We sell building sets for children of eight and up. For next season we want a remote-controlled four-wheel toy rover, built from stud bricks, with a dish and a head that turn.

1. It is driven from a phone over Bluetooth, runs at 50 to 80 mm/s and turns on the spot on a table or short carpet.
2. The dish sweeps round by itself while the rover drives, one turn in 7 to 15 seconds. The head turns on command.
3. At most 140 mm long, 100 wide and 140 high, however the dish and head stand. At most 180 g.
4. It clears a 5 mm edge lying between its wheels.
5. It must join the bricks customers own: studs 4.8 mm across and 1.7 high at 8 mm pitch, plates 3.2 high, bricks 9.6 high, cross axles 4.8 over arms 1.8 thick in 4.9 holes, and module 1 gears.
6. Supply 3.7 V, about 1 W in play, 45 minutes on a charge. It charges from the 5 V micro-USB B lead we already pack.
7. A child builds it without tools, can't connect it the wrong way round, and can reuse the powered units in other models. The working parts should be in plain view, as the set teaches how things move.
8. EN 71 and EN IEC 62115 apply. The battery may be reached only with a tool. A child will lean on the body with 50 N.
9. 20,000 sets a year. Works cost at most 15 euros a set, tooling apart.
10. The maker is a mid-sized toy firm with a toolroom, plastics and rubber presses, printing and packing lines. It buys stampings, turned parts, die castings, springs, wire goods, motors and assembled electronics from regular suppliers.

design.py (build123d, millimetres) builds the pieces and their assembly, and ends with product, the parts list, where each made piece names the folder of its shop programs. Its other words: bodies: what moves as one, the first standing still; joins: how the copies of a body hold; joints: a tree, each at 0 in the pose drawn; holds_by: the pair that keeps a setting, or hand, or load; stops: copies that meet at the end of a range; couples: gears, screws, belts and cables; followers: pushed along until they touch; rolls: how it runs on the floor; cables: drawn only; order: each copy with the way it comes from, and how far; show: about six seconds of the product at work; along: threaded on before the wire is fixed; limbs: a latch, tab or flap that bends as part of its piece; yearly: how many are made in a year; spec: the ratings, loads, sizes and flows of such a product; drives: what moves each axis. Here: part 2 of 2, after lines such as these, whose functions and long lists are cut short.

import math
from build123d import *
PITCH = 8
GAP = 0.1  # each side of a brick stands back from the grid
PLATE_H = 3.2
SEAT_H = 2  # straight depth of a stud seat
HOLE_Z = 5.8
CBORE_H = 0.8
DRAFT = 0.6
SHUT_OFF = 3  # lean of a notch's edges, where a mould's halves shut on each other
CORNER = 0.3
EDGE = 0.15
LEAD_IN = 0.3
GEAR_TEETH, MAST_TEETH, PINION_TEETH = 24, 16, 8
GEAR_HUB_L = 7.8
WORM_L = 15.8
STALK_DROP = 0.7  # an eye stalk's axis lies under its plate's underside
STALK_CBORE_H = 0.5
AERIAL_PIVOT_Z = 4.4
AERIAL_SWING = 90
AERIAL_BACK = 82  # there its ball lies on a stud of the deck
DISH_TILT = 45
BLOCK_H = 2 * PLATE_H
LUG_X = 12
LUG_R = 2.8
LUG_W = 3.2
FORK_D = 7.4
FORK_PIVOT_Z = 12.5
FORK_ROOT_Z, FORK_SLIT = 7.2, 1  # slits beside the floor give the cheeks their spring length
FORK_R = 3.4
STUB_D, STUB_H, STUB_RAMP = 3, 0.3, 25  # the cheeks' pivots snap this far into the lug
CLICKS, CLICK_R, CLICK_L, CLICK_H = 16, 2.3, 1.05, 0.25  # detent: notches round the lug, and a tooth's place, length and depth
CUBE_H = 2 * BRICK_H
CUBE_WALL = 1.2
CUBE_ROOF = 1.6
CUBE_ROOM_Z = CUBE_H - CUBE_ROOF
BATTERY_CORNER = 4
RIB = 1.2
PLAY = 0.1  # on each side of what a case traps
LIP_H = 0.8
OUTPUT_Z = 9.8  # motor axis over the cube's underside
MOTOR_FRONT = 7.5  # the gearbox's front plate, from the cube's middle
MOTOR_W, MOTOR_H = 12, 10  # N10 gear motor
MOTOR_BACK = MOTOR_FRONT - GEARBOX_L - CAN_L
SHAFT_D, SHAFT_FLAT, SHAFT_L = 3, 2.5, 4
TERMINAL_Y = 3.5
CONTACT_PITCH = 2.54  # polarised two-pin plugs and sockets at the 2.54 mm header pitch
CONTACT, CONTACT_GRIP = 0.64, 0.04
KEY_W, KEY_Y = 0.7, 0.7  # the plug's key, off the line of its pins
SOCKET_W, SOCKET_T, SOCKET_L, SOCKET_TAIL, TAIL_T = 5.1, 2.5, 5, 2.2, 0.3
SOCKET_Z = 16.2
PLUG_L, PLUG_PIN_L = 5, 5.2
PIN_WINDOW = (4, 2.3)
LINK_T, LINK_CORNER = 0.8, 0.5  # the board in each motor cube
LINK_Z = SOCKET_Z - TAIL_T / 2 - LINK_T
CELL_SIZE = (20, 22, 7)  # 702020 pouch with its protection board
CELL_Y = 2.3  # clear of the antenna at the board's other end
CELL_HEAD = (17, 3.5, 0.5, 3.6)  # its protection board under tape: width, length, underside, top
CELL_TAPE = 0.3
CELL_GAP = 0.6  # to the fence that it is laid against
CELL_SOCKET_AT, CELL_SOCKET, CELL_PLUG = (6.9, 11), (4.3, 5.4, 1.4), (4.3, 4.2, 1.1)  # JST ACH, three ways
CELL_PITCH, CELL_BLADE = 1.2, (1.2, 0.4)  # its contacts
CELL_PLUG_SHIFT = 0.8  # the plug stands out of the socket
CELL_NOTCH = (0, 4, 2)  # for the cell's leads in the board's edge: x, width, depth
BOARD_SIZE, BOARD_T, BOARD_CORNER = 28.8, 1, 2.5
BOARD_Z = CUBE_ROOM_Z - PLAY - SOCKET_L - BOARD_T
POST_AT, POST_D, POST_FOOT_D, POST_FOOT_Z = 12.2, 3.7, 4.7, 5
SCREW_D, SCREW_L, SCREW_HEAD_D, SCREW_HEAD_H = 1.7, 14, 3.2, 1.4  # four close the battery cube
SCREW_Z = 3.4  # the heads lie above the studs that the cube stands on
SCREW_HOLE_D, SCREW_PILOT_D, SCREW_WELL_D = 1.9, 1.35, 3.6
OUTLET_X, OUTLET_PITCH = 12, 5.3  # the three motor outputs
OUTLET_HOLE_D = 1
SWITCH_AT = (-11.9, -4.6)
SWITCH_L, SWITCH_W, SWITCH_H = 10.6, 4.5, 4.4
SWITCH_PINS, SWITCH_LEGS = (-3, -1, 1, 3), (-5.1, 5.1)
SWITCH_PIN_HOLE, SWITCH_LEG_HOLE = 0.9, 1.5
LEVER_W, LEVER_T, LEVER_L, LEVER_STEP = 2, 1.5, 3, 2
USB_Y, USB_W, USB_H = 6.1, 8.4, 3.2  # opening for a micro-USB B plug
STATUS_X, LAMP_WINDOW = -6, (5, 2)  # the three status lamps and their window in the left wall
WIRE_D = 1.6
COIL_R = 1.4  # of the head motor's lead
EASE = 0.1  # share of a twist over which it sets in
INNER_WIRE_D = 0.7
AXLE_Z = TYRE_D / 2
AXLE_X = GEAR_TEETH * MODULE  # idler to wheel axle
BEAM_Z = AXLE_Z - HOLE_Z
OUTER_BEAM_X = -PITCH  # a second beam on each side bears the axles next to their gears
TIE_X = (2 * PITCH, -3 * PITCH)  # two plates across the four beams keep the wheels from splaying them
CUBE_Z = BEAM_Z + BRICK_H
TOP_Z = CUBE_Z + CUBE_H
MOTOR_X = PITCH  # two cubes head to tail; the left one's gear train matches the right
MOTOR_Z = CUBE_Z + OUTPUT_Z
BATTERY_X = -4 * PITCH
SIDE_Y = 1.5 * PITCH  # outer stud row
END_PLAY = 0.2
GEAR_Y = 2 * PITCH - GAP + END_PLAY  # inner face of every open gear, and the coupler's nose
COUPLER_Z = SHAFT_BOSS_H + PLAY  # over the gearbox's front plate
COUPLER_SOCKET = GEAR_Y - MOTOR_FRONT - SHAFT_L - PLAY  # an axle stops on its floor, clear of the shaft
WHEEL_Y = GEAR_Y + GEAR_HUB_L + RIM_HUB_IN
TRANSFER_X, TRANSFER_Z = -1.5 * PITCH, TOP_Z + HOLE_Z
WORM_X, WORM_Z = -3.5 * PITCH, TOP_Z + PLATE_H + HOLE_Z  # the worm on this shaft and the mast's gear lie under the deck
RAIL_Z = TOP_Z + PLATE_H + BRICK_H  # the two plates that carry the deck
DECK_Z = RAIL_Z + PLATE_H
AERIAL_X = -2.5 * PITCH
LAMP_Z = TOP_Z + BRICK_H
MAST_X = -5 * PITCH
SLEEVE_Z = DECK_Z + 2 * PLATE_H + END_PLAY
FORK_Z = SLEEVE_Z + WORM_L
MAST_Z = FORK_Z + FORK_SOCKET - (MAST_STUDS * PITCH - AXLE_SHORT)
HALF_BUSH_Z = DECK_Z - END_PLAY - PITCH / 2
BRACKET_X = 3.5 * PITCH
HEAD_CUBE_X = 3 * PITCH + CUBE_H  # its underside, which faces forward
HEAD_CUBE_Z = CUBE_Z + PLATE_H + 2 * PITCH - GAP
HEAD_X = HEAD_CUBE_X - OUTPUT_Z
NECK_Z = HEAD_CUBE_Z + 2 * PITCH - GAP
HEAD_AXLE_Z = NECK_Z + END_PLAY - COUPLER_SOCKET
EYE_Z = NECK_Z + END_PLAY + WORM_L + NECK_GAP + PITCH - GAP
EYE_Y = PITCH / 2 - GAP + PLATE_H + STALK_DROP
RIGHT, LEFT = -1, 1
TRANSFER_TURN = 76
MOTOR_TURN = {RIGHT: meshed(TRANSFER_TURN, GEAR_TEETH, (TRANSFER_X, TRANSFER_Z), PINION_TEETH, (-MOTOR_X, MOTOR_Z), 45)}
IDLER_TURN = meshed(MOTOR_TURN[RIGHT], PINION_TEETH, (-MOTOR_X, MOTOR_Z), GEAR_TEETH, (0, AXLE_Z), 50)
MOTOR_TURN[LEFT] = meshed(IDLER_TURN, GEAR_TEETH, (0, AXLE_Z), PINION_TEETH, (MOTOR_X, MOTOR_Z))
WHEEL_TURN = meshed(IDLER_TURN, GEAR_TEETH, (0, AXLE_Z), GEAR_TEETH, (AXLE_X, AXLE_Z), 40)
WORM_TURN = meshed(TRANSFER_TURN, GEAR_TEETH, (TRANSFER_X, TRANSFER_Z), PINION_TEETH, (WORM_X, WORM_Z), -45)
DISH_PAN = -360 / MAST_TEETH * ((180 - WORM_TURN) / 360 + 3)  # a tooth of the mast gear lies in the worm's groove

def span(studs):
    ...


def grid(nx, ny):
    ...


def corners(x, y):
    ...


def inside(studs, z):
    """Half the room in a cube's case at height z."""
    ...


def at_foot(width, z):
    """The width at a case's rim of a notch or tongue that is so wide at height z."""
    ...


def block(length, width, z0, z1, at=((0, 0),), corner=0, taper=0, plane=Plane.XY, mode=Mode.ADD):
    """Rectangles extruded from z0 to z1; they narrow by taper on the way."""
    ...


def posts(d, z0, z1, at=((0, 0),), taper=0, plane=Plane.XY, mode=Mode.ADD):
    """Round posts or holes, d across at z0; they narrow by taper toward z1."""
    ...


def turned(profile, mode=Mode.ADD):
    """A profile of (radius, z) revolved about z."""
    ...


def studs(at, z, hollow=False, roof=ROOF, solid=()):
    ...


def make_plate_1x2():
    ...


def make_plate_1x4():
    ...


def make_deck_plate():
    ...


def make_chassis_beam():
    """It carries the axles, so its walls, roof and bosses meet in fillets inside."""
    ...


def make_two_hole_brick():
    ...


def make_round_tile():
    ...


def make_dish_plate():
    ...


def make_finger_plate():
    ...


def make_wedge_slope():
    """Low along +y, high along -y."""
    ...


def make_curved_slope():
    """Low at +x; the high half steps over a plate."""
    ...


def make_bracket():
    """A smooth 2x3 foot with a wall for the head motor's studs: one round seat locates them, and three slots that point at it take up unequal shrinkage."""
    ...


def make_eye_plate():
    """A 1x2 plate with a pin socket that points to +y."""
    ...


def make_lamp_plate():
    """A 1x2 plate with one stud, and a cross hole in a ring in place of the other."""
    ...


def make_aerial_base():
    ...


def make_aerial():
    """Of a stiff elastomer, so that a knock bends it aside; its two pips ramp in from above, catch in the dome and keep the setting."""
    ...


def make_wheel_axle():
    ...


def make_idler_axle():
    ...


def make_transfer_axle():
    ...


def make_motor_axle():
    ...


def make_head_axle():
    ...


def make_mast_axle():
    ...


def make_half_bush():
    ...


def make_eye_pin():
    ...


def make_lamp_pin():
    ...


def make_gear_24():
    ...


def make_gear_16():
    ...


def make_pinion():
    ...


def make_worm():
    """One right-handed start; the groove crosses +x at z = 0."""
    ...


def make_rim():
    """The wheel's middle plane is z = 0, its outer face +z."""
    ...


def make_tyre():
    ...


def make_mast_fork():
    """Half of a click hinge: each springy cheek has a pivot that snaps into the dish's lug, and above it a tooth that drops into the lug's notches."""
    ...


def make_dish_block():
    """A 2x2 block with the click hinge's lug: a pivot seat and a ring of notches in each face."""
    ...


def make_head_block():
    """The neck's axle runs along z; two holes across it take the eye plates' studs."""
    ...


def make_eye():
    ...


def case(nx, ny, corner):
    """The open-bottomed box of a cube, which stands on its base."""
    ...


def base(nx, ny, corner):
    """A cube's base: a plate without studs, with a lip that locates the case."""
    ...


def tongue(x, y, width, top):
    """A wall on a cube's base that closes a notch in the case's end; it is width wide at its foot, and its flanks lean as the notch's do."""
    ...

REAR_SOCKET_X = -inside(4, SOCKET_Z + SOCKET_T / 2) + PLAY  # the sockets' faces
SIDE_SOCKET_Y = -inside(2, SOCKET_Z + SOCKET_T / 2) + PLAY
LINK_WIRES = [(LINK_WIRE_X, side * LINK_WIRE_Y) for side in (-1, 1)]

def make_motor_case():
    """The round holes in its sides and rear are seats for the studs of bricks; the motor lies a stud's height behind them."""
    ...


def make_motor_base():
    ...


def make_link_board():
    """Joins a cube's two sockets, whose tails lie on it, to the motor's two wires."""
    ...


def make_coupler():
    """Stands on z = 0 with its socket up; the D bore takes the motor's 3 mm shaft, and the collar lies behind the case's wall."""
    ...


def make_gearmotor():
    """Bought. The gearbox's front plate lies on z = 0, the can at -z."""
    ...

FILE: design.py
def make_motor_shaft():
    """Bought, with the gearmotor: the D shaft and the last gear."""
    with BuildPart() as shaft:
        posts(SHAFT_D, -4.3, SHAFT_L)
        chamfer(shaft.edges().group_by(Axis.Z)[-1], EDGE)
        block(SHAFT_D, SHAFT_D, COUPLER_Z, SHAFT_L, [(0, SHAFT_FLAT)], mode=Mode.SUBTRACT)
        with BuildSketch(Plane.XY.offset(-4.3)):
            Circle(3.3)
            with PolarLocations(3.4, 22):
                Rectangle(0.8, 0.5)
        extrude(amount=3.2)
    return shaft.part


CONTACTS = [(-CONTACT_PITCH / 2, 0), (CONTACT_PITCH / 2, 0)]


def make_socket():
    """Bought. Its face lies on z = 0, its tails point to -z."""
    with BuildPart() as socket:
        block(SOCKET_W, SOCKET_T, -SOCKET_L, 0)
        block(CONTACT - CONTACT_GRIP, CONTACT - CONTACT_GRIP, -SOCKET_L + 1, 0, CONTACTS, mode=Mode.SUBTRACT)
        block(KEY_W + 2 * PLAY, KEY_W + 2 * PLAY, -SOCKET_L + 1, 0, [(0, KEY_Y)], mode=Mode.SUBTRACT)
        block(CONTACT, TAIL_T, -SOCKET_L - SOCKET_TAIL, -SOCKET_L, CONTACTS)
    return socket.part


def make_plug():
    """Bought, moulded on its lead. Its face lies on z = 0; its pins and the key that lets it in one way round point to -z."""
    with BuildPart() as plug:
        block(SOCKET_W, SOCKET_T, 0, PLUG_L, corner=CORNER)
        block(CONTACT, CONTACT, -PLUG_PIN_L, 0, CONTACTS)
        block(KEY_W, KEY_W, -PLUG_PIN_L, 0, [(0, KEY_Y)])
        posts(WIRE_D + GAP * 2, PLUG_L - 1, PLUG_L, CONTACTS, mode=Mode.SUBTRACT)
    return plug.part


# Battery cube: outputs at +x, switch and charging socket at -x

OUTLETS = [(OUTLET_X, k * OUTLET_PITCH) for k in (-1, 0, 1)]
POSTS = corners(POST_AT, POST_AT)
BOARD_TOP = BOARD_Z + BOARD_T
LEVER_Z = BOARD_TOP + SWITCH_H / 2
PORTS = [(SWITCH_AT[1], LEVER_W + 2 * LEVER_STEP + 1, LEVER_Z - LEVER_T / 2 - 0.5, LEVER_Z + LEVER_T / 2 + 0.5), (USB_Y, USB_W, BOARD_Z - GAP, BOARD_TOP + USB_H)]  # y, width, sill, lintel


def battery_ports(mode):
    """Notches for the switch lever and the charging plug; they open downward, and the base's tongues close them."""
    for y, width, _, lintel in PORTS:
        block(2 * CUBE_WALL + 1, at_foot(width, lintel), PLATE_H, lintel, [(-span(4) / 2 + CUBE_WALL / 2, y)], taper=SHUT_OFF, mode=mode)


def make_battery_case():
    with BuildPart() as part:
        case(4, 4, BATTERY_CORNER)
        studs([(x, y) for x, y in grid(4, 4) if x < OUTLET_X or abs(y) > PITCH], CUBE_H, roof=CUBE_ROOF, solid=corners(SIDE_Y, SIDE_Y))
        posts(POST_D, BOARD_TOP, CUBE_ROOM_Z, POSTS, -DRAFT)  # the screws draw the board against these
        reach = inside(4, PLATE_H) + GAP - POST_AT  # webs tie each post into its corner
        block(reach, POST_D - LEAD_IN, BOARD_TOP, CUBE_ROOM_Z, corners(POST_AT + reach / 2, POST_AT), taper=-DRAFT)
        block(POST_D - LEAD_IN, reach, BOARD_TOP, CUBE_ROOM_Z, corners(POST_AT, POST_AT + reach / 2), taper=-DRAFT)
        posts(SCREW_PILOT_D, BOARD_TOP, SCREW_Z + SCREW_L + 0.6, POSTS, mode=Mode.SUBTRACT)
        posts(SCREW_D + GAP, BOARD_TOP, BOARD_TOP + 2 * LEAD_IN, POSTS, 30, mode=Mode.SUBTRACT)
        block(*PIN_WINDOW[::-1], CUBE_ROOM_Z, CUBE_H, OUTLETS, mode=Mode.SUBTRACT)
        battery_ports(Mode.SUBTRACT)
        block(*LAMP_WINDOW, -span(4), 0, [(STATUS_X, BOARD_TOP + LAMP_WINDOW[1] / 2)], plane=Plane.XZ, mode=Mode.SUBTRACT)
    return part.part


def make_battery_base():
    width, length, _ = CELL_SIZE
    with BuildPart() as part:
        base(4, 4, BATTERY_CORNER)
        block(width - 2, 2 * RIB, PLATE_H, PLATE_H + LIP_H, [(0, inside(4, PLATE_H) - RIB / 2)], mode=Mode.SUBTRACT)  # the lip leaves the cell's head free
        block(width - 2, RIB, PLATE_H, PLATE_H + LIP_H, [(0, CELL_Y - length / 2 - CELL_GAP - RIB / 2)], corner=RIB / 2 - GAP, taper=10)  # fence
        posts(POST_D, BOARD_Z, PLATE_H, POSTS, -DRAFT)
        posts(POST_FOOT_D, PLATE_H, POST_FOOT_Z, POSTS, 10)
        posts(SCREW_WELL_D, SEAT_H, SCREW_Z, POSTS, mode=Mode.SUBTRACT)
        posts(SCREW_HOLE_D, BOARD_Z, SCREW_Z, POSTS, -DRAFT, mode=Mode.SUBTRACT)
        for y, wide, sill, lintel in PORTS:
            tongue(-span(4) / 2 + CUBE_WALL / 2 + 2 * GAP, y, at_foot(wide - 2 * PLAY, lintel), sill)
    return part.part


def make_case_screw():
    """Bought: a pan-head screw for plastics. Its head bears on z = 0."""
    r, head = SCREW_D / 2, SCREW_HEAD_D / 2
    with BuildPart() as screw:
        turned([(0, -SCREW_L), (EDGE, -SCREW_L), (r, 0.8 * SCREW_D - SCREW_L), (r, 0), (head, 0), (head, 0.6 * SCREW_HEAD_H), (0.7 * head, SCREW_HEAD_H), (0, SCREW_HEAD_H)])
        for size in ((SCREW_D, 0.4), (0.4, SCREW_D)):  # cross recess
            block(*size, SCREW_HEAD_H, SCREW_HEAD_H / 3, mode=Mode.SUBTRACT)
    return screw.part


def make_board():
    x, wide, deep = CELL_NOTCH
    with BuildPart() as board:
        block(BOARD_SIZE, BOARD_SIZE, 0, BOARD_T, corner=BOARD_CORNER)
        block(wide, 2 * deep, 0, BOARD_T, [(x, BOARD_SIZE / 2)], LINK_CORNER, mode=Mode.SUBTRACT)
        posts(SCREW_HOLE_D, 0, BOARD_T, POSTS, mode=Mode.SUBTRACT)
        posts(OUTLET_HOLE_D, 0, BOARD_T, [(x, y + dy) for x, y in OUTLETS for dy, _ in CONTACTS], mode=Mode.SUBTRACT)
        for d, places in ((SWITCH_PIN_HOLE, SWITCH_PINS), (SWITCH_LEG_HOLE, SWITCH_LEGS)):
            posts(d, 0, BOARD_T, [(SWITCH_AT[0], SWITCH_AT[1] + y) for y in places], mode=Mode.SUBTRACT)
    return board.part


def make_cell():
    """Bought: the pouch, with its protection board and thermistor under tape at +y."""
    (width, length, thick), (head_w, head_l, low, high) = CELL_SIZE, CELL_HEAD
    with BuildPart() as cell:
        block(width, length - head_l, 0, thick, [(0, -head_l / 2)])
        fillet(cell.edges().filter_by(Axis.Y), 1.5)
        block(head_w, head_l, low, high, [(0, (length - head_l) / 2)])
    return cell.part


def make_cell_socket():
    """Bought. It lies on z = 0; the plug drops in from above, on to three blades and a key, and its wires leave toward -x."""
    (length, width, high), (_, plug_w, plug_h) = CELL_SOCKET, CELL_PLUG
    with BuildPart() as socket:
        block(length, width, 0, high)
        block(length + PLAY, plug_w + PLAY, high - plug_h, high, [(-CELL_PLUG_SHIFT, 0)], mode=Mode.SUBTRACT)
        block(*CELL_BLADE, 0, high - TAIL_T, [(-CELL_PLUG_SHIFT, k * CELL_PITCH) for k in (-1, 0, 1)])
        block(KEY_W, KEY_W, 0, high, [((length - KEY_W) / 2 - CELL_PLUG_SHIFT, CELL_PITCH / 2)])
    return socket.part


def make_cell_plug():
    """Bought, crimped on the cell's three leads; it lies on z = 0."""
    length, width, high = CELL_PLUG
    with BuildPart() as plug:
        block(length, width, 0, high)
        block(*[size - CONTACT_GRIP for size in CELL_BLADE], 0, high - TAIL_T + PLAY, [(0, k * CELL_PITCH) for k in (-1, 0, 1)], mode=Mode.SUBTRACT)
        block(KEY_W + PLAY, KEY_W + PLAY, 0, high, [((length - KEY_W - PLAY) / 2, CELL_PITCH / 2)], mode=Mode.SUBTRACT)
    return plug.part


def make_cell_tape():
    """Bought: a pad of double-sided foam tape."""
    with BuildPart() as tape:
        block(15, 15, 0, CELL_TAPE)
    return tape.part


def make_switch():
    """Bought. It stands on z = 0; the lever points to -x and slides along y."""
    with BuildPart() as switch:
        block(SWITCH_W, SWITCH_L, 0, SWITCH_H)
        block(LEVER_W + 2 * LEVER_STEP, LEVER_T + 2 * GAP, -SWITCH_W / 2, 1 - SWITCH_W / 2, [(0, SWITCH_H / 2)], plane=Plane.YZ, mode=Mode.SUBTRACT)
        block(0.4, 0.6, -2.2, 0, [(0, y) for y in SWITCH_PINS])
        block(1.1, 0.3, -2.2, 0, [(0, y) for y in SWITCH_LEGS])
    return switch.part


def make_switch_lever():
    with BuildPart() as lever:
        block(LEVER_W, LEVER_T, -SWITCH_W / 2 - LEVER_L, 1 - SWITCH_W / 2 - PLAY, [(0, SWITCH_H / 2)], plane=Plane.YZ)
    return lever.part


# Places


def across(x, z, side, out, turn=0):
    """On an axle across the rover: z points outward on that side, from out off the middle."""
    return Pos(x, side * out, z) * Rot(-90 * side, 0, 0) * Rot(0, 0, -side * turn)


def frame(origin, x_dir, z_dir):
    return Plane(origin, x_dir=x_dir, z_dir=z_dir).location


SIDES = (RIGHT, LEFT)
WHEELS = [(side, x) for side in SIDES for x in (AXLE_X, -AXLE_X)]
GEAR_MID = GEAR_Y + GEAR_HUB_L / 2
CUBES = [*[Pos(side * MOTOR_X, 0, CUBE_Z) * Rot(0, 0, 90 * side) for side in SIDES], frame((HEAD_CUBE_X, 0, HEAD_CUBE_Z), (0, 0, 1), (-1, 0, 0))]  # right, left, head
MOTOR_IN_CUBE = frame((MOTOR_FRONT, 0, OUTPUT_Z), (0, 1, 0), (1, 0, 0))
OUTPUTS = [*[across(side * MOTOR_X, MOTOR_Z, side, MOTOR_FRONT, MOTOR_TURN[side]) for side in SIDES], Pos(HEAD_X, 0, HEAD_CUBE_Z + MOTOR_FRONT)]
SOCKETS_IN_CUBE = [frame((REAR_SOCKET_X, 0, SOCKET_Z), (0, 1, 0), (-1, 0, 0)), frame((0, SIDE_SOCKET_Y, SOCKET_Z), (1, 0, 0), (0, -1, 0))]
BATTERY = Pos(BATTERY_X, 0, CUBE_Z)
CELL = BATTERY * Pos(0, CELL_Y, PLATE_H + CELL_TAPE)
CELL_INLET = BATTERY * Pos(*CELL_SOCKET_AT, BOARD_TOP)
SWITCH = BATTERY * Pos(*SWITCH_AT, BOARD_TOP)
SOURCE_PLUGS = [BATTERY * Pos(x, y, CUBE_H) * Rot(0, 0, 90) for x, y in OUTLETS]  # for the left, head and right motors
MOTOR_PLUGS = [*[cube * frame((-inside(4, SOCKET_Z - SOCKET_T / 2) - CUBE_WALL, 0, SOCKET_Z), (0, 1, 0), (-1, 0, 0)) for cube in CUBES[:2]], CUBES[2] * frame((0, -inside(2, SOCKET_Z - SOCKET_T / 2) - CUBE_WALL, SOCKET_Z), (1, 0, 0), (0, -1, 0))]
MAST = Pos(MAST_X, 0, 0) * Rot(0, 0, DISH_PAN)
FORK = MAST * Pos(Z=FORK_Z)
PIVOT = FORK * Pos(Z=FORK_PIVOT_Z)
DISH = PIVOT * Rot(0, DISH_TILT, 0) * Pos(-LUG_X, 0, -LUG_R)
PETALS = [DISH * Rot(0, 0, 90 * k) * Pos(0, -1.5 * PITCH, BLOCK_H + PLATE_H) for k in range(4)]
EYE_X = HEAD_X - PITCH + 1.5 * span(1)  # where the stalks end
EYES = [frame((EYE_X, side * EYE_Y, EYE_Z), (0, 0, 1), (1, 0, 0)) for side in SIDES]
LAMP = frame((TRANSFER_X + span(1) / 2 - EDGE - STALK_CBORE_H + CBORE_H, -PITCH / 2, LAMP_Z + HOLE_Z), (0, 0, 1), (1, 0, 0))
AERIAL_AT = (AERIAL_X, SIDE_Y, DECK_Z + AERIAL_PIVOT_Z)
QUARTER = Rot(0, 0, 90)

if __name__ == "__main__":
    beam, brick, plate_1x4, tile, curve, wedge = make_chassis_beam(), make_two_hole_brick(), make_plate_1x4(), make_round_tile(), make_curved_slope(), make_wedge_slope()
    wheel_axle, idler_axle, motor_axle, gear, pinion, worm = make_wheel_axle(), make_idler_axle(), make_motor_axle(), make_gear_24(), make_pinion(), make_worm()
    deck, rim, tyre, finger, eye_plate, eye_pin, eye = make_deck_plate(), make_rim(), make_tyre(), make_finger_plate(), make_eye_plate(), make_eye_pin(), make_eye()
    motor_case, motor_base, gearmotor, shaft, coupler, socket, plug = make_motor_case(), make_motor_base(), make_gearmotor(), make_motor_shaft(), make_coupler(), make_socket(), make_plug()
    link, screw = make_link_board(), make_case_screw()
    assembly = Compound(children=[
        *[Pos(0, side * PITCH / 2, BEAM_Z) * beam for side in SIDES],  # Chassis beam
        *[Pos(OUTER_BEAM_X, side * SIDE_Y, BEAM_Z) * beam for side in SIDES],  # Chassis beam
        *[Pos(x, 0, BEAM_Z - PLATE_H) * QUARTER * deck for x in TIE_X],  # Tie plate
        Pos(BRACKET_X, 0, CUBE_Z) * make_bracket(),  # Bracket-1
        *[cube * motor_base for cube in CUBES],  # Motor base
        *[cube * motor_case for cube in CUBES],  # Motor case
        *[cube * MOTOR_IN_CUBE * gearmotor for cube in CUBES],  # Gearmotor
        *[output * shaft for output in OUTPUTS],  # Motor shaft
        *[output * Pos(Z=COUPLER_Z) * coupler for output in OUTPUTS],  # Coupler
        *[cube * Pos(Z=LINK_Z) * link for cube in CUBES],  # Link board
        *[cube * place * socket for cube in CUBES for place in SOCKETS_IN_CUBE],  # Socket
        BATTERY * make_battery_base(),  # Battery base-1
        BATTERY * make_battery_case(),  # Battery case-1
        *[BATTERY * Pos(x, y, SCREW_Z) * Rot(180, 0, 0) * screw for x, y in POSTS],  # Case screw
        BATTERY * Pos(Z=PLATE_H) * make_cell_tape(),  # Cell tape-1
        CELL * make_cell(),  # Cell-1
        CELL_INLET * make_cell_socket(),  # Cell socket-1
        CELL_INLET * Pos(-CELL_PLUG_SHIFT, 0, CELL_SOCKET[2] - CELL_PLUG[2]) * make_cell_plug(),  # Cell plug-1
        BATTERY * Pos(Z=BOARD_Z) * make_board(),  # Controller board-1
        *[BATTERY * Pos(x, y, BOARD_TOP + SOCKET_L) * QUARTER * socket for x, y in OUTLETS],  # Output socket
        SWITCH * make_switch(),  # Switch-1
        SWITCH * make_switch_lever(),  # Switch lever-1
        *[place * plug for place in SOURCE_PLUGS + MOTOR_PLUGS],  # Plug
        *[across(x, AXLE_Z, side, GAP, WHEEL_TURN) * wheel_axle for side, x in WHEELS],  # Long axle
        *[across(0, AXLE_Z, side, GAP, IDLER_TURN) * idler_axle for side in SIDES],  # Idler axle
        *[across(x, AXLE_Z, side, GEAR_MID, WHEEL_TURN) * gear for side, x in WHEELS],  # Gear 24
        *[across(0, AXLE_Z, side, GEAR_MID, IDLER_TURN) * gear for side in SIDES],  # Gear 24
        *[across(x, AXLE_Z, side, WHEEL_Y, WHEEL_TURN) * rim for side, x in WHEELS],  # Rim
        *[across(x, AXLE_Z, side, WHEEL_Y, -2.5) * tyre for side, x in WHEELS],  # Tyre
        *[across(side * MOTOR_X, MOTOR_Z, side, GEAR_Y - COUPLER_SOCKET, MOTOR_TURN[side]) * motor_axle for side in SIDES],  # Motor axle
        *[across(side * MOTOR_X, MOTOR_Z, side, GEAR_MID, MOTOR_TURN[side]) * pinion for side in SIDES],  # Pinion
        Pos(-MOTOR_X, -SIDE_Y, TOP_Z) * brick,  # Two-hole brick-1
        across(TRANSFER_X, TRANSFER_Z, RIGHT, PITCH + GAP, TRANSFER_TURN) * make_transfer_axle(),  # Transfer axle-1
        across(TRANSFER_X, TRANSFER_Z, RIGHT, GEAR_MID, TRANSFER_TURN) * gear,  # Gear 24-7
        *[Pos(BATTERY_X, side * SIDE_Y, TOP_Z) * plate_1x4 for side in SIDES],  # Plate 1x4
        *[Pos(WORM_X + PITCH / 2, side * SIDE_Y, TOP_Z + PLATE_H) * brick for side in SIDES],  # Two-hole brick
        across(WORM_X, WORM_Z, RIGHT, -span(4) / 2, WORM_TURN) * wheel_axle,  # Long axle-5
        across(WORM_X, WORM_Z, RIGHT, 0, WORM_TURN) * worm,  # Worm-1
        across(WORM_X, WORM_Z, RIGHT, GEAR_MID, WORM_TURN) * pinion,  # Pinion-3
        *[Pos(BATTERY_X, side * SIDE_Y, RAIL_Z) * plate_1x4 for side in SIDES],  # Plate 1x4
        Pos(MAST_X, 0, DECK_Z) * QUARTER * deck,  # Deck plate-1
        *[Pos(MAST_X, 0, z) * tile for z in (TOP_Z, DECK_Z + PLATE_H)],  # Round tile
        Pos(-MOTOR_X, SIDE_Y, TOP_Z) * make_plate_1x2(),  # Plate 1x2-1
        Pos(AERIAL_X + PITCH / 2, -SIDE_Y, RAIL_Z) * curve,  # Curved slope-1
        Pos(0, SIDE_Y, TOP_Z) * curve,  # Curved slope-2
        frame((HEAD_CUBE_X - CUBE_H, 0, HEAD_CUBE_Z + PITCH / 2), (0, -1, 0), (-1, 0, 0)) * wedge,  # Cover slope-1
        Pos(TRANSFER_X, -PITCH, LAMP_Z) * QUARTER * make_lamp_plate(),  # Lamp plate-1
        LAMP * make_lamp_pin(),  # Lamp pin-1
        Pos(AERIAL_X, SIDE_Y, DECK_Z) * make_aerial_base(),  # Aerial base-1
        Pos(*AERIAL_AT) * make_aerial(),  # Aerial-1
        MAST * Pos(Z=MAST_Z) * make_mast_axle(),  # Mast axle-1
        MAST * Pos(Z=HALF_BUSH_Z - GEAR_HUB_L / 2) * Rot(180, 0, 0) * make_gear_16(),  # Gear 16-1
        MAST * Pos(Z=HALF_BUSH_Z + PITCH / 4) * make_half_bush(),  # Half bush-1
        MAST * Pos(Z=SLEEVE_Z + WORM_L / 2) * QUARTER * QUARTER * worm,  # Worm-2
        FORK * make_mast_fork(),  # Mast fork-1
        DISH * make_dish_block(),  # Dish block-1
        DISH * Pos(Z=BLOCK_H) * make_dish_plate(),  # Dish plate-1
        *[petal * finger for petal in PETALS],  # Finger plate
        *[petal * Pos(Z=PLATE_H) * wedge for petal in PETALS],  # Dish slope
        Pos(HEAD_X, 0, HEAD_AXLE_Z) * make_head_axle(),  # Head axle-1
        Pos(HEAD_X, 0, NECK_Z + END_PLAY + WORM_L / 2) * worm,  # Worm-3
        Pos(HEAD_X, 0, EYE_Z) * make_head_block(),  # Head block-1
        *[frame((HEAD_X - PITCH, side * (EYE_Y - STALK_DROP), EYE_Z), (0, 0, -side), (0, -side, 0)) * eye_plate for side in SIDES],  # Eye plate
        *[place * eye_pin for place in EYES],  # Eye pin
        *[place * Pos(Z=span(1) / 2) * eye for place in EYES],  # Eye
    ])


# Electrics
#   Cell rail: one 3.7 V 230 mAh 5C (1.15 A) lithium polymer cell with protection, 0.7 A with all three motors stalled; its three leads end in a keyed plug in J5, then a resettable fuse that holds 0.5 A and trips at 1 A.
#   Charging rail: 5 V 0.1 A from the micro-USB socket J4, through the charger U6, which the thermistor in the cell's pack (white lead) stops when hot or cold; it also wakes U1, with the switch off too, which then keeps the motors still and shows red until the cell is full, then green.
#   Logic rail: 3.0 V 20 mA from the regulator U5, for the Bluetooth controller U1 and the bridges' inputs.
#   Left, head and right motor: 0.22 A each at stall, from the bridges U2, U3, U4 (1.8 A) on the outputs J1, J2, J3, by one two-wire lead each, the cube's link board and two thin wires.
#   U1 reads each motor's current on a shunt, and cuts an output that takes over 0.15 A for a second.
#   The switch enables the regulator: at off, away from the charger, the bridges lose their logic supply and every motor stops. There are no brakes, encoders or sensors.


def cable(d, finish, points, first, last):
    """A wire through points, leaving along first and arriving along last."""
    points = [Vector(p) for p in points]
    ways = [Vector(first), *[(b - a).normalized() + (c - b).normalized() for a, b, c in zip(points, points[1:], points[2:])], Vector(last)]
    return {"d": d, "finish": finish, "through": [["chassis", [round(v, 2) for v in p], [round(v, 3) for v in w.normalized()]] for p, w in zip(points, ways)]}


def spot(place, x, y, z):
    return (place * Pos(x, y, z)).position


def outward(place):
    return spot(place, 0, 0, 1) - place.position


def lead(finishes, source, target, route, half_turns=0, twisted=(0.15, 0.9), tails=None):
    """The two wires of a lead, side by side along route, or wound round each other where it is twisted."""
    ends = [spot(place, 0, 0, PLUG_L) for place in (source, target)]
    line = Spline(ends[0], *route, *([] if tails else [ends[1]]), tangents=[outward(source), (Vector(route[-1]) - Vector(route[-2])).normalized() if tails else -outward(target)], tangent_scalars=[1, 1])
    count = max(30, 6 * abs(half_turns))
    beside, stations = spot(source, 1, 0, 0) - source.position, []
    for k in range(count + 1):
        way = line % (k / count)
        beside = (beside - way * beside.dot(way)).normalized()
        stations.append((k / count, line @ (k / count), beside, way.cross(beside)))
    last = spot(target, 1, 0, 0) - target.position
    rest = 0 if tails else math.atan(last.dot(stations[-1][3]) / last.dot(stations[-1][2]))
    wires = []
    for side, finish in zip((-1, 1), finishes):
        points = []
        for t, middle, u, v in stations:
            part = min(max((t - twisted[0]) / (twisted[1] - twisted[0]), 0), 1)
            close, near_plug = (WIRE_D + GAP) / 2, max(0, 1 - 4 * (t if tails else min(t, 1 - t)))
            spread = close + (CONTACT_PITCH / 2 - close) * near_plug + (COIL_R - close) * min(1, 4 * part) * bool(half_turns)
            angle = part ** 2 / (part + EASE) * (1 + EASE) * (rest + half_turns * math.pi)
            points.append(middle + (u * math.cos(angle) + v * math.sin(angle)) * side * spread)
        if tails:
            points += [*tails[side > 0], spot(target, side * CONTACT_PITCH / 2, 0, PLUG_L)]
        wires.append(cable(WIRE_D, finish, points, outward(source), -outward(target)))
    return wires


def cube_wires(cube):
    """Inside a motor cube: from the link board along the can's shoulders to the motor's tags."""
    behind, shoulder, wires = MOTOR_BACK - INNER_WIRE_D / 2 - PLAY, OUTPUT_Z + MOTOR_H / 2 - 1, []
    down = -outward(cube)
    for (x, y), side, finish in zip(LINK_WIRES, SIDES, ("red pvc", "black pvc")):
        way = [(x, y, LINK_Z), (x - 1.5, side * 5.3, shoulder), (MOTOR_BACK + 1.5, side * 5.6, shoulder - 0.2), (behind, side * 5.4, shoulder - 1.2), (behind, side * TERMINAL_Y, OUTPUT_Z + 0.75)]
        wires.append(cable(INNER_WIRE_D, finish, [spot(cube, *p) for p in way], down, down))
    return wires


def cell_wires():
    """From the cell's head up through the notch in the board, and in a service loop to the plug."""
    (notch, _, deep), mouth, wires = CELL_NOTCH, -CELL_PLUG_SHIFT - CELL_PLUG[0] / 2, []
    for k, finish in zip((-1, 0, 1), ("red pvc", "white pvc", "black pvc")):
        x, y, end = notch + k * CELL_PITCH, BOARD_SIZE / 2 - deep / 2, spot(CELL_INLET, mouth, k * CELL_PITCH, CELL_SOCKET[2] - CELL_PLUG[2] / 2)
        start = spot(CELL, x, (CELL_SIZE[1] - CELL_HEAD[1]) / 2 + 1, CELL_HEAD[3])
        row = CELL_SOCKET_AT[1] + k * CELL_PITCH
        loop = [spot(BATTERY, *p) for p in ((x, y, BOARD_TOP), (x - 0.5, y - 0.2, BOARD_TOP + 2.4), (x - 0.8, (y + row) / 2, BOARD_TOP + 3.6), (x, row, BOARD_TOP + 2.6), (x + 1.2, row, BOARD_TOP + 1.3))]
        wires.append(cable(INNER_WIRE_D, finish, [start, *loop, end], (0, 0, 1), (1, 0, 0)))
    return wires


BLUE_ORANGE, YELLOW_PINK = ("#0a8fe8 pvc", "#f58a4b pvc"), ("#f5d50a pvc", "#e59ab8 pvc")
CABLES = [
    *lead(BLUE_ORANGE, SOURCE_PLUGS[0], MOTOR_PLUGS[1], [(-16.4, -5.3, 49.8), (-8, -5.4, 50), (0, -6.6, 49.8), (6, -10.3, 48.4), (8.2, -15.6, 45.3), (8.2, -21.6, 42.4), (8.1, -24, 40.2)]),
    *lead(BLUE_ORANGE, SOURCE_PLUGS[2], MOTOR_PLUGS[0], [(-17.6, 5.3, 51.2), (-13.4, 6.2, 55.1), (-11, 13.3, 56.6), (-9, 22.4, 52.8), (-8, 28.6, 46.8), (-8, 27.5, 41)]),
    *lead(YELLOW_PINK, SOURCE_PLUGS[1], MOTOR_PLUGS[2], [(-16.4, 0, 49.6), (-10, 0, 49.2), (-4, -0.8, 48.8), (3.2, -2.8, 49.3), (10.4, -7, 49), (16.5, -11.5, 46.6), (19.2, -13, 43), (20.3, -13.5, 39.8)], -18, (0.27, 1),
          [[(21.5, -16, 39), (25, -16.5, 39)], [(21, -14.5, 37), (21.5, -18, 37.5), (24.5, -18.5, 41)]]),
    *[wire for cube in CUBES for wire in cube_wires(cube)],
    *cell_wires(),
]

BLACK, DARK, GREY, LIGHT, BLUE, RED = "#141517 plastic", "#454c52 plastic", "#70777b plastic", "#bcc2c6 plastic", "#0a84e8 plastic", "#e01010 plastic"
POM = "acetal (POM)"

MOULDED = {  # folder, material, finish
    "Chassis beam": ("chassis_beam", "ABS", BLACK), "Two-hole brick": ("two_hole_brick", "ABS", DARK), "Bracket": ("bracket", "ABS", BLACK),
    "Plate 1x2": ("plate_1x2", "ABS", DARK), "Plate 1x4": ("plate_1x4", "ABS", DARK),
    "Deck plate": ("deck_plate", "ABS", GREY), "Tie plate": ("deck_plate", "ABS", BLACK), "Round tile": ("round_tile", "ABS", GREY), "Curved slope": ("curved_slope", "ABS", GREY),
    "Cover slope": ("wedge_slope", "ABS", GREY), "Dish slope": ("wedge_slope", "ABS", LIGHT), "Dish plate": ("dish_plate", "ABS", LIGHT),
    "Finger plate": ("finger_plate", "ABS", BLACK), "Dish block": ("dish_block", "ABS", BLACK), "Mast fork": ("mast_fork", POM, BLACK),
    "Lamp plate": ("lamp_plate", "ABS", BLACK), "Lamp pin": ("lamp_pin", POM, LIGHT), "Aerial base": ("aerial_base", "ABS", LIGHT), "Aerial": ("aerial", "TPE", BLACK),
    "Head block": ("head_block", "ABS", BLACK), "Eye plate": ("eye_plate", "ABS", BLACK), "Eye pin": ("eye_pin", POM, LIGHT), "Eye": ("eye", "ABS", LIGHT),
    "Long axle": ("wheel_axle", "PA6-GF50", LIGHT), "Idler axle": ("idler_axle", POM, LIGHT), "Transfer axle": ("transfer_axle", POM, LIGHT),
    "Motor axle": ("motor_axle", POM, RED), "Head axle": ("head_axle", POM, LIGHT), "Mast axle": ("mast_axle", POM, LIGHT),
    "Half bush": ("half_bush", POM, LIGHT),
    "Gear 24": ("gear_24", POM, DARK), "Gear 16": ("gear_16", POM, LIGHT), "Pinion": ("pinion", "PA6", DARK), "Worm": ("worm", "PA6", BLACK),
    "Rim": ("rim", "ABS", DARK), "Tyre": ("tyre", "TPE", "black rubber"),
    "Motor case": ("motor_case", "PC", "clear"), "Motor base": ("motor_base", "PC", "clear"), "Coupler": ("coupler", POM, BLACK),
    "Battery case": ("battery_case", "ABS", BLUE), "Battery base": ("battery_base", "ABS", BLUE),
}
GEARMOTOR = "micro metal gear motor N10, 12 x 10 x 21, D shaft 3 x 4, 3.7 V 0.3 W, 100 rpm, stall 0.05 N m at 0.22 A"
SOCKET = {"bought": "polarised socket, female 1x2, 2.54 mm pitch, 5 mm high, 3 A", "material": "pbt with brass contacts", "finish": "black plastic", "grams": 0.1}
MODE_SWITCH = "slide switch SP3T, 3 positions, 10.6 x 4.4, 2 mm travel, lever 3, right angle"
MOTOR_RATED, MOTOR_STALL, MOTOR_SPEED = 0.015, 0.05, 600  # N m, N m, degrees a second
REDUCTION, TRAIN_EFFICIENCY = GEAR_TEETH / PINION_TEETH, 0.72  # two meshes and three dry axles
ROLL = 230  # two turns of the wheels

UP, DOWN, AHEAD, BACK = [0, 0, 1], [0, 0, -1], [1, 0, 0], [-1, 0, 0]
NAMED = [("right", RIGHT), ("left", LEFT)]
WHEEL_NAMES = [f"{name} {end} wheel" for name, _ in NAMED for end in ("front", "rear")]


def copies(piece, *numbers):
    return [f"{piece}-{n}" for n in numbers]


def put(names, way=None, travel=10):
    return {"put": [names] if isinstance(names, str) else names, **({"from": list(way), "travel": travel} if way else {})}


def in_turn(names, way, travel=10):
    return [put(name, way, travel) for name in names]


def pressed(holder, *others):
    return [[other, holder, "press"] for other in others]


def hinge(name, at, axis=(0, 1, 0), on="chassis", **more):
    return {"name": name, "type": "hinge", "on": on, "moves": name, "at": list(at), "axis": list(axis), **more}


def geared(follows, drive, ratio, follower, driver):
    return {"follows": follows, "drive": drive, "ratio": ratio, "between": [follower, driver]}


def drive(joint, n, ratio=1, efficiency=1):
    return {"joint": joint, "by": [f"Gearmotor-{n}", f"Motor shaft-{n}"], "rated": round(MOTOR_RATED * ratio * efficiency, 3), "peak": round(MOTOR_STALL * ratio * efficiency, 3), "speed": MOTOR_SPEED / ratio}


def cheek(name, side):
    """A cheek of the click hinge, which springs outward from its root."""
    inner, outer = LUG_W / 2 - STUB_H - GAP, FORK_D / 2 + GAP
    return {"name": f"{name} cheek", "of": "Mast fork-1", "box": [[-outer, min(side * inner, side * outer), FORK_ROOT_Z + FORK_SLIT / 2], [outer, max(side * inner, side * outer), FORK_PIVOT_Z + FORK_R + GAP]],
            "at": list(spot(FORK, 0, side * (LUG_W / 2 + outer) / 2, FORK_ROOT_Z)), "axis": list(spot(FORK, -side, 0, 0) - FORK.position), "range": [0, 3.5]}


def cube_steps(n, below, front):
    """The coupler is pressed on while the shaft's inner end rests on an anvil; the base is welded on last."""
    above = [-v for v in below]
    return [{"group": f"link {n}", "steps": [put(f"Link board-{n}"), put(copies("Socket", 2 * n - 1, 2 * n), above)]},
            {"group": f"gearmotor {n}", "steps": [put([f"Gearmotor-{n}", f"Motor shaft-{n}"]), put(f"Coupler-{n}", front)]},
            put(f"Motor case-{n}"), put(f"@link {n}", below, 20), put(f"@gearmotor {n}", below, 20), put(f"Motor base-{n}", below)]


def beam_steps(n, side):
    axles, out = (2 * n - 1, 2 * n), [0, side, 0]
    return [put(f"Chassis beam-{n}"), put([*copies("Long axle", *axles), f"Idler axle-{n}"], [0, -side, 0], 45), put(f"Chassis beam-{n + 2}", out, 36),
            put(f"Gear 24-{n + 4}", out, 12), put(copies("Gear 24", *axles), out, 28)]


product = {
    "name": "Brick-built four-wheel rover",
    "yearly": 20000,
    "pieces": {
        **{name: {"folder": folder, "material": material, "finish": finish} for name, (folder, material, finish) in MOULDED.items()},
        "Controller board": {"folder": "board", "material": "FR4", "finish": "green"},
        "Link board": {"folder": "link_board", "material": "FR4", "finish": "green"},
        "Gearmotor": {"bought": GEARMOTOR, "material": "steel", "finish": "zinc steel", "grams": 7.5},
        "Motor shaft": {"bought": GEARMOTOR, "material": "steel", "finish": "brass", "grams": 1},
        "Socket": SOCKET,
        "Output socket": SOCKET,
        "Plug": {"bought": "polarised short plug, male 1x2, 2.54 mm pitch, moulded on its lead, 3 A", "material": "nylon, brass pins", "finish": "black plastic", "grams": 0.15},
        "Cell": {"bought": "lithium polymer pouch cell 702020, 3.7 V, 230 mAh, 5C, with protection board and 10k thermistor, three leads", "material": "foil pouch, lithium polymer", "finish": "silver foil", "grams": 5.5},
        "Cell socket": {"bought": "keyed socket JST BM03B-ACHSS, 3 pins, 1.2 mm pitch, 2 A", "material": "nylon, brass contacts", "finish": "white plastic", "grams": 0.04},
        "Cell plug": {"bought": "keyed crimp plug JST ACHR-03V-S, 3 pins, 1.2 mm pitch, 2 A", "material": "pbt with brass contacts", "finish": "white plastic", "grams": 0.03},
        "Case screw": {"bought": f"TAPPING {SCREW_D}x{SCREW_L}"},
        "Cell tape": {"bought": "double-sided foam tape 15 x 15 x 0.3", "material": "foam", "finish": "white foam", "grams": 0.03},
        "Switch": {"bought": MODE_SWITCH, "material": "zinc steel", "finish": "zinc steel", "grams": 0.46},
        "Switch lever": {"bought": MODE_SWITCH, "material": "pom", "finish": "black plastic", "grams": 0.04},
    },
    "bodies": {
        "chassis": copies("Chassis beam", 1, 2),
        **{name: [f"{piece}-{n}" for piece in ("Long axle", "Gear 24", "Rim", "Tyre")] for n, name in enumerate(WHEEL_NAMES, 1)},
        **{f"{name} idler": [f"Idler axle-{n}", f"Gear 24-{n + 4}"] for n, (name, _) in enumerate(NAMED, 1)},
        **{f"{name} motor": [f"{piece}-{n}" for piece in ("Motor shaft", "Coupler", "Motor axle", "Pinion")] for n, (name, _) in enumerate(NAMED, 1)},
        "transfer gear": ["Transfer axle-1", "Gear 24-7"],
        "worm shaft": ["Long axle-5", "Worm-1", "Pinion-3"],
        "dish pan": ["Mast axle-1", "Gear 16-1", "Half bush-1", "Worm-2", "Mast fork-1"],
        "dish tilt": ["Dish block-1", "Dish plate-1", *copies("Finger plate", 1, 2, 3, 4), *copies("Dish slope", 1, 2, 3, 4)],
        "head pan": ["Motor shaft-3", "Coupler-3", "Head axle-1", "Worm-3", "Head block-1", *[f"{piece}-{n}" for piece in ("Eye plate", "Eye pin", "Eye") for n in (1, 2)]],
        "aerial": ["Aerial-1"],
        "mode switch": ["Switch lever-1"],
    },
    "joins": [
        *[join for beam in copies("Chassis beam", 1, 2, 3, 4) for join in pressed(beam, "Tie plate-1", "Tie plate-2", "Motor base-1", "Motor base-2", "Battery base-1")],
        *pressed("Bracket-1", *copies("Chassis beam", 1, 2)),
        *[[f"Motor base-{n}", f"Motor case-{n}", "weld"] for n in (1, 2, 3)],
        *[[socket, f"Link board-{n}", "solder"] for n in (1, 2, 3) for socket in copies("Socket", 2 * n - 1, 2 * n)],
        ["Cell tape-1", "Battery base-1", "glue"], ["Cell-1", "Cell tape-1", "glue"],
        *[[part, "Controller board-1", "solder"] for part in ["Switch-1", "Cell socket-1", *copies("Output socket", 1, 2, 3)]],
        *[[f"Plug-{n}", socket, "press"] for n, socket in enumerate([*copies("Output socket", 1, 2, 3), *copies("Socket", 1, 3, 6)], 1)],
        ["Cell plug-1", "Cell socket-1", "press"],
        *pressed("Motor case-3", "Bracket-1", "Cover slope-1"),
        *pressed("Motor case-1", "Two-hole brick-1", "Plate 1x2-1"),
        *pressed("Curved slope-2", "Plate 1x2-1", "Motor case-2"),
        *pressed("Battery case-1", "Plate 1x4-1", "Plate 1x4-2", "Round tile-1"),
        *[join for n in (1, 2) for join in pressed(f"Two-hole brick-{n + 1}", *copies("Plate 1x4", n, n + 2))],
        *pressed("Deck plate-1", *copies("Plate 1x4", 3, 4), "Round tile-2"),
        *pressed("Curved slope-1", "Plate 1x4-3", "Lamp plate-1"),
        *pressed("Two-hole brick-1", "Lamp plate-1"),
        *pressed("Plate 1x4-4", "Aerial base-1"),
        *pressed("Lamp plate-1", "Lamp pin-1"),
        *[join for n in (1, 2, 3, 4) for join in [*pressed(f"Long axle-{n}", f"Gear 24-{n}", f"Rim-{n}"), *pressed(f"Rim-{n}", f"Tyre-{n}")]],
        *[join for n in (1, 2) for join in [*pressed(f"Idler axle-{n}", f"Gear 24-{n + 4}"), *pressed(f"Motor axle-{n}", f"Coupler-{n}", f"Pinion-{n}")]],
        *[[f"Coupler-{n}", f"Motor shaft-{n}", "press"] for n in (1, 2, 3)],
        *pressed("Transfer axle-1", "Gear 24-7"),
        *pressed("Long axle-5", "Worm-1", "Pinion-3"),
        *pressed("Mast axle-1", "Gear 16-1", "Half bush-1", "Worm-2", "Mast fork-1"),
        *pressed("Dish plate-1", "Dish block-1", *copies("Finger plate", 1, 2, 3, 4)),
        *[[f"Dish slope-{n}", f"Finger plate-{n}", "press"] for n in (1, 2, 3, 4)],
        *pressed("Head axle-1", "Coupler-3", "Worm-3", "Head block-1"),
        *[join for n in (1, 2) for join in [*pressed(f"Eye plate-{n}", "Head block-1"), *pressed(f"Eye pin-{n}", f"Eye plate-{n}", f"Eye-{n}")]],
    ],
    "joints": [
        *[hinge(f"{name} motor", (side * MOTOR_X, side * span(4) / 2, MOTOR_Z)) for name, side in NAMED],
        *[hinge(f"{name} idler", (0, side * PITCH, AXLE_Z)) for name, side in NAMED],
        *[hinge(name, (x, side * PITCH, AXLE_Z)) for name, (side, x) in zip(WHEEL_NAMES, WHEELS)],
        hinge("transfer gear", (TRANSFER_X, -SIDE_Y, TRANSFER_Z)),
        hinge("worm shaft", (WORM_X, 0, WORM_Z)),
        hinge("dish pan", (MAST_X, 0, DECK_Z), UP),
        hinge("dish tilt", PIVOT.position, outward(PIVOT * Rot(-90, 0, 0)), "dish pan", range=[-48, 35], holds_by=["Mast fork-1", "Dish block-1"]),
        hinge("head pan", (HEAD_X, 0, NECK_Z), UP),
        hinge("aerial", AERIAL_AT, range=[-AERIAL_BACK, AERIAL_SWING], holds_by=["Aerial-1", "Aerial base-1"]),
        {"name": "mode switch", "type": "slide", "on": "chassis", "moves": "mode switch", "at": list(spot(SWITCH, 0, 0, SWITCH_H / 2)), "axis": [0, 1, 0], "range": [-LEVER_STEP, LEVER_STEP], "holds_by": ["Switch lever-1", "Switch-1"]},
    ],
    "limbs": [cheek(name, side) for name, side in NAMED],
    "followers": [{"joint": f"{name} cheek", "between": [f"{name} cheek", "Dish block-1"], "toward": -1} for name, _ in NAMED],
    "stops": [{"joint": "aerial", "at": AERIAL_SWING, "between": ["Aerial-1", "Aerial base-1"]}, {"joint": "aerial", "at": -AERIAL_BACK, "between": ["Aerial-1", "Deck plate-1"]}],
    # The power runs from the motor through the idler to both wheels; the couples count back from the front wheel
    "couples": [
        *[couple for n, (name, _) in enumerate(NAMED, 1) for couple in (
            geared(f"{name} idler", f"{name} front wheel", -1, f"Gear 24-{n + 4}", f"Gear 24-{2 * n - 1}"),
            geared(f"{name} rear wheel", f"{name} idler", -1, f"Gear 24-{2 * n}", f"Gear 24-{n + 4}"),
            geared(f"{name} motor", f"{name} idler", -REDUCTION, f"Pinion-{n}", f"Gear 24-{n + 4}"))],
        geared("transfer gear", "right motor", -PINION_TEETH / GEAR_TEETH, "Gear 24-7", "Pinion-1"),
        geared("worm shaft", "transfer gear", -GEAR_TEETH / PINION_TEETH, "Pinion-3", "Gear 24-7"),
        geared("dish pan", "worm shaft", -1 / MAST_TEETH, "Gear 16-1", "Worm-1"),
    ],
    "drives": [drive("right front wheel", 1, REDUCTION, TRAIN_EFFICIENCY), drive("left front wheel", 2, REDUCTION, TRAIN_EFFICIENCY), drive("head pan", 3)],
    "rolls": {"along": AHEAD, "wheels": [[name, f"Tyre-{n}"] for n, name in enumerate(WHEEL_NAMES, 1)]},
    # The thin wires are soldered to board and motor before a cube is shut; the coil and the near loop bend to about 1.5 mm radius
    "cables": CABLES,
    "order": [
        *[{"group": f"{name} beam", "steps": beam_steps(n, side)} for n, (name, side) in enumerate(NAMED, 1)],
        *[{"group": f"{name} cube", "steps": cube_steps(n, DOWN, [0, side, 0])} for n, (name, side) in enumerate(NAMED, 1)],
        {"group": "head cube", "steps": [*cube_steps(3, AHEAD, UP), put("Cover slope-1", BACK)]},
        {"group": "controller", "steps": [put("Controller board-1"), *in_turn(copies("Output socket", 1, 2, 3), UP), put(["Switch-1", "Switch lever-1"], UP), put("Cell socket-1", UP)]},
        {"group": "battery cube", "steps": [put("Battery base-1"), put("Cell tape-1", UP, 14), put("Cell-1", UP, 14), put("@controller", UP), put("Cell plug-1", UP), put("Battery case-1", UP, 20), put(copies("Case screw", 1, 2, 3, 4), DOWN, 20)]},
        put("@right beam"), put("@left beam", [0, 1, 0]), *in_turn(copies("Tie plate", 1, 2), DOWN), put("Bracket-1", UP), put("@head cube", AHEAD, 20),
        put("@right cube", UP, 45), put("@left cube", UP, 45), put("@battery cube", UP, 25),
        *[step for n, (_, side) in enumerate(NAMED, 1) for step in (put(f"Motor axle-{n}", [0, side, 0], 20), put(f"Pinion-{n}", [0, side, 0], 12))],
        *in_turn(copies("Plug", 1, 2, 3), UP), put("Plug-4", [0, 1, 0]), put(copies("Plug", 5, 6), [0, -1, 0]),
        *in_turn(["Plate 1x4-1", "Plate 1x4-2", "Round tile-1", "Plate 1x2-1", "Curved slope-2"], UP),
        {"group": "worm drive", "steps": [put("Two-hole brick-3"), put("Long axle-5", [0, 1, 0], 45), put("Worm-1", [0, -1, 0], 36), put("Two-hole brick-2", [0, -1, 0], 20), put("Pinion-3", [0, -1, 0], 12)]},
        put("@worm drive", UP),
        {"group": "transfer bearing", "steps": [put("Two-hole brick-1"), put("Transfer axle-1", [0, 1, 0], 20)]},
        put("@transfer bearing", UP, 20), put("Gear 24-7", [0, -1, 0], 12),
        {"group": "mast", "steps": [put("Mast axle-1"), put("Half bush-1", DOWN, 20), put("Gear 16-1", DOWN, 15)]},
        {"group": "deck", "steps": [put("Deck plate-1"), put(copies("Plate 1x4", 3, 4), DOWN), put("Round tile-2", UP)]},  # pressed together on the table, as it overhangs its bricks
        put("@mast", UP, 20), put("@deck", UP, 35), put("Worm-2", UP, 28),
        {"group": "aerial", "steps": [put("Aerial base-1"), put("Aerial-1", UP)]},
        *in_turn(["Lamp plate-1", "Curved slope-1", "@aerial"], UP), put("Lamp pin-1", AHEAD, 12),
        {"group": "dish", "steps": [put("Dish block-1"), put("Dish plate-1", outward(DISH)),
                                    put(copies("Finger plate", 1, 2, 3, 4), outward(DISH)), put(copies("Dish slope", 1, 2, 3, 4), outward(DISH))]},
        put("Mast fork-1", UP), put("@dish", UP),
        {"group": "head", "steps": [put("Head block-1"), put("Eye plate-1", [0, -1, 0]), put("Eye plate-2", [0, 1, 0]), put(copies("Eye pin", 1, 2), AHEAD, 12), put(copies("Eye", 1, 2), AHEAD, 12)]},
        put("Head axle-1", UP, 12), put("Worm-3", UP, 36), put("@head", UP, 20),
        *[step for n, (side, _) in enumerate(WHEELS, 1) for step in ({"group": f"wheel {n}", "steps": [put(f"Rim-{n}"), put(f"Tyre-{n}", [0, side, 0], 20)]}, put(f"@wheel {n}", [0, side, 0], 20))],
    ],
    "show": [
        {"move": {"head pan": -70, "dish tilt": -360 / CLICKS}, "seconds": 0.7},
        {"move": {"head pan": 70, "dish tilt": 0}, "seconds": 1},
        {"move": {"roll": ROLL, "head pan": 0}, "seconds": 3.6, "steady": True},
        {"move": {"head pan": 360}, "seconds": 1.2},
    ],
    "spec": {"size": [102, 84, 124], "grams": 150, "volts": 3.7, "watts": 1, "run_hours": 0.75},
}
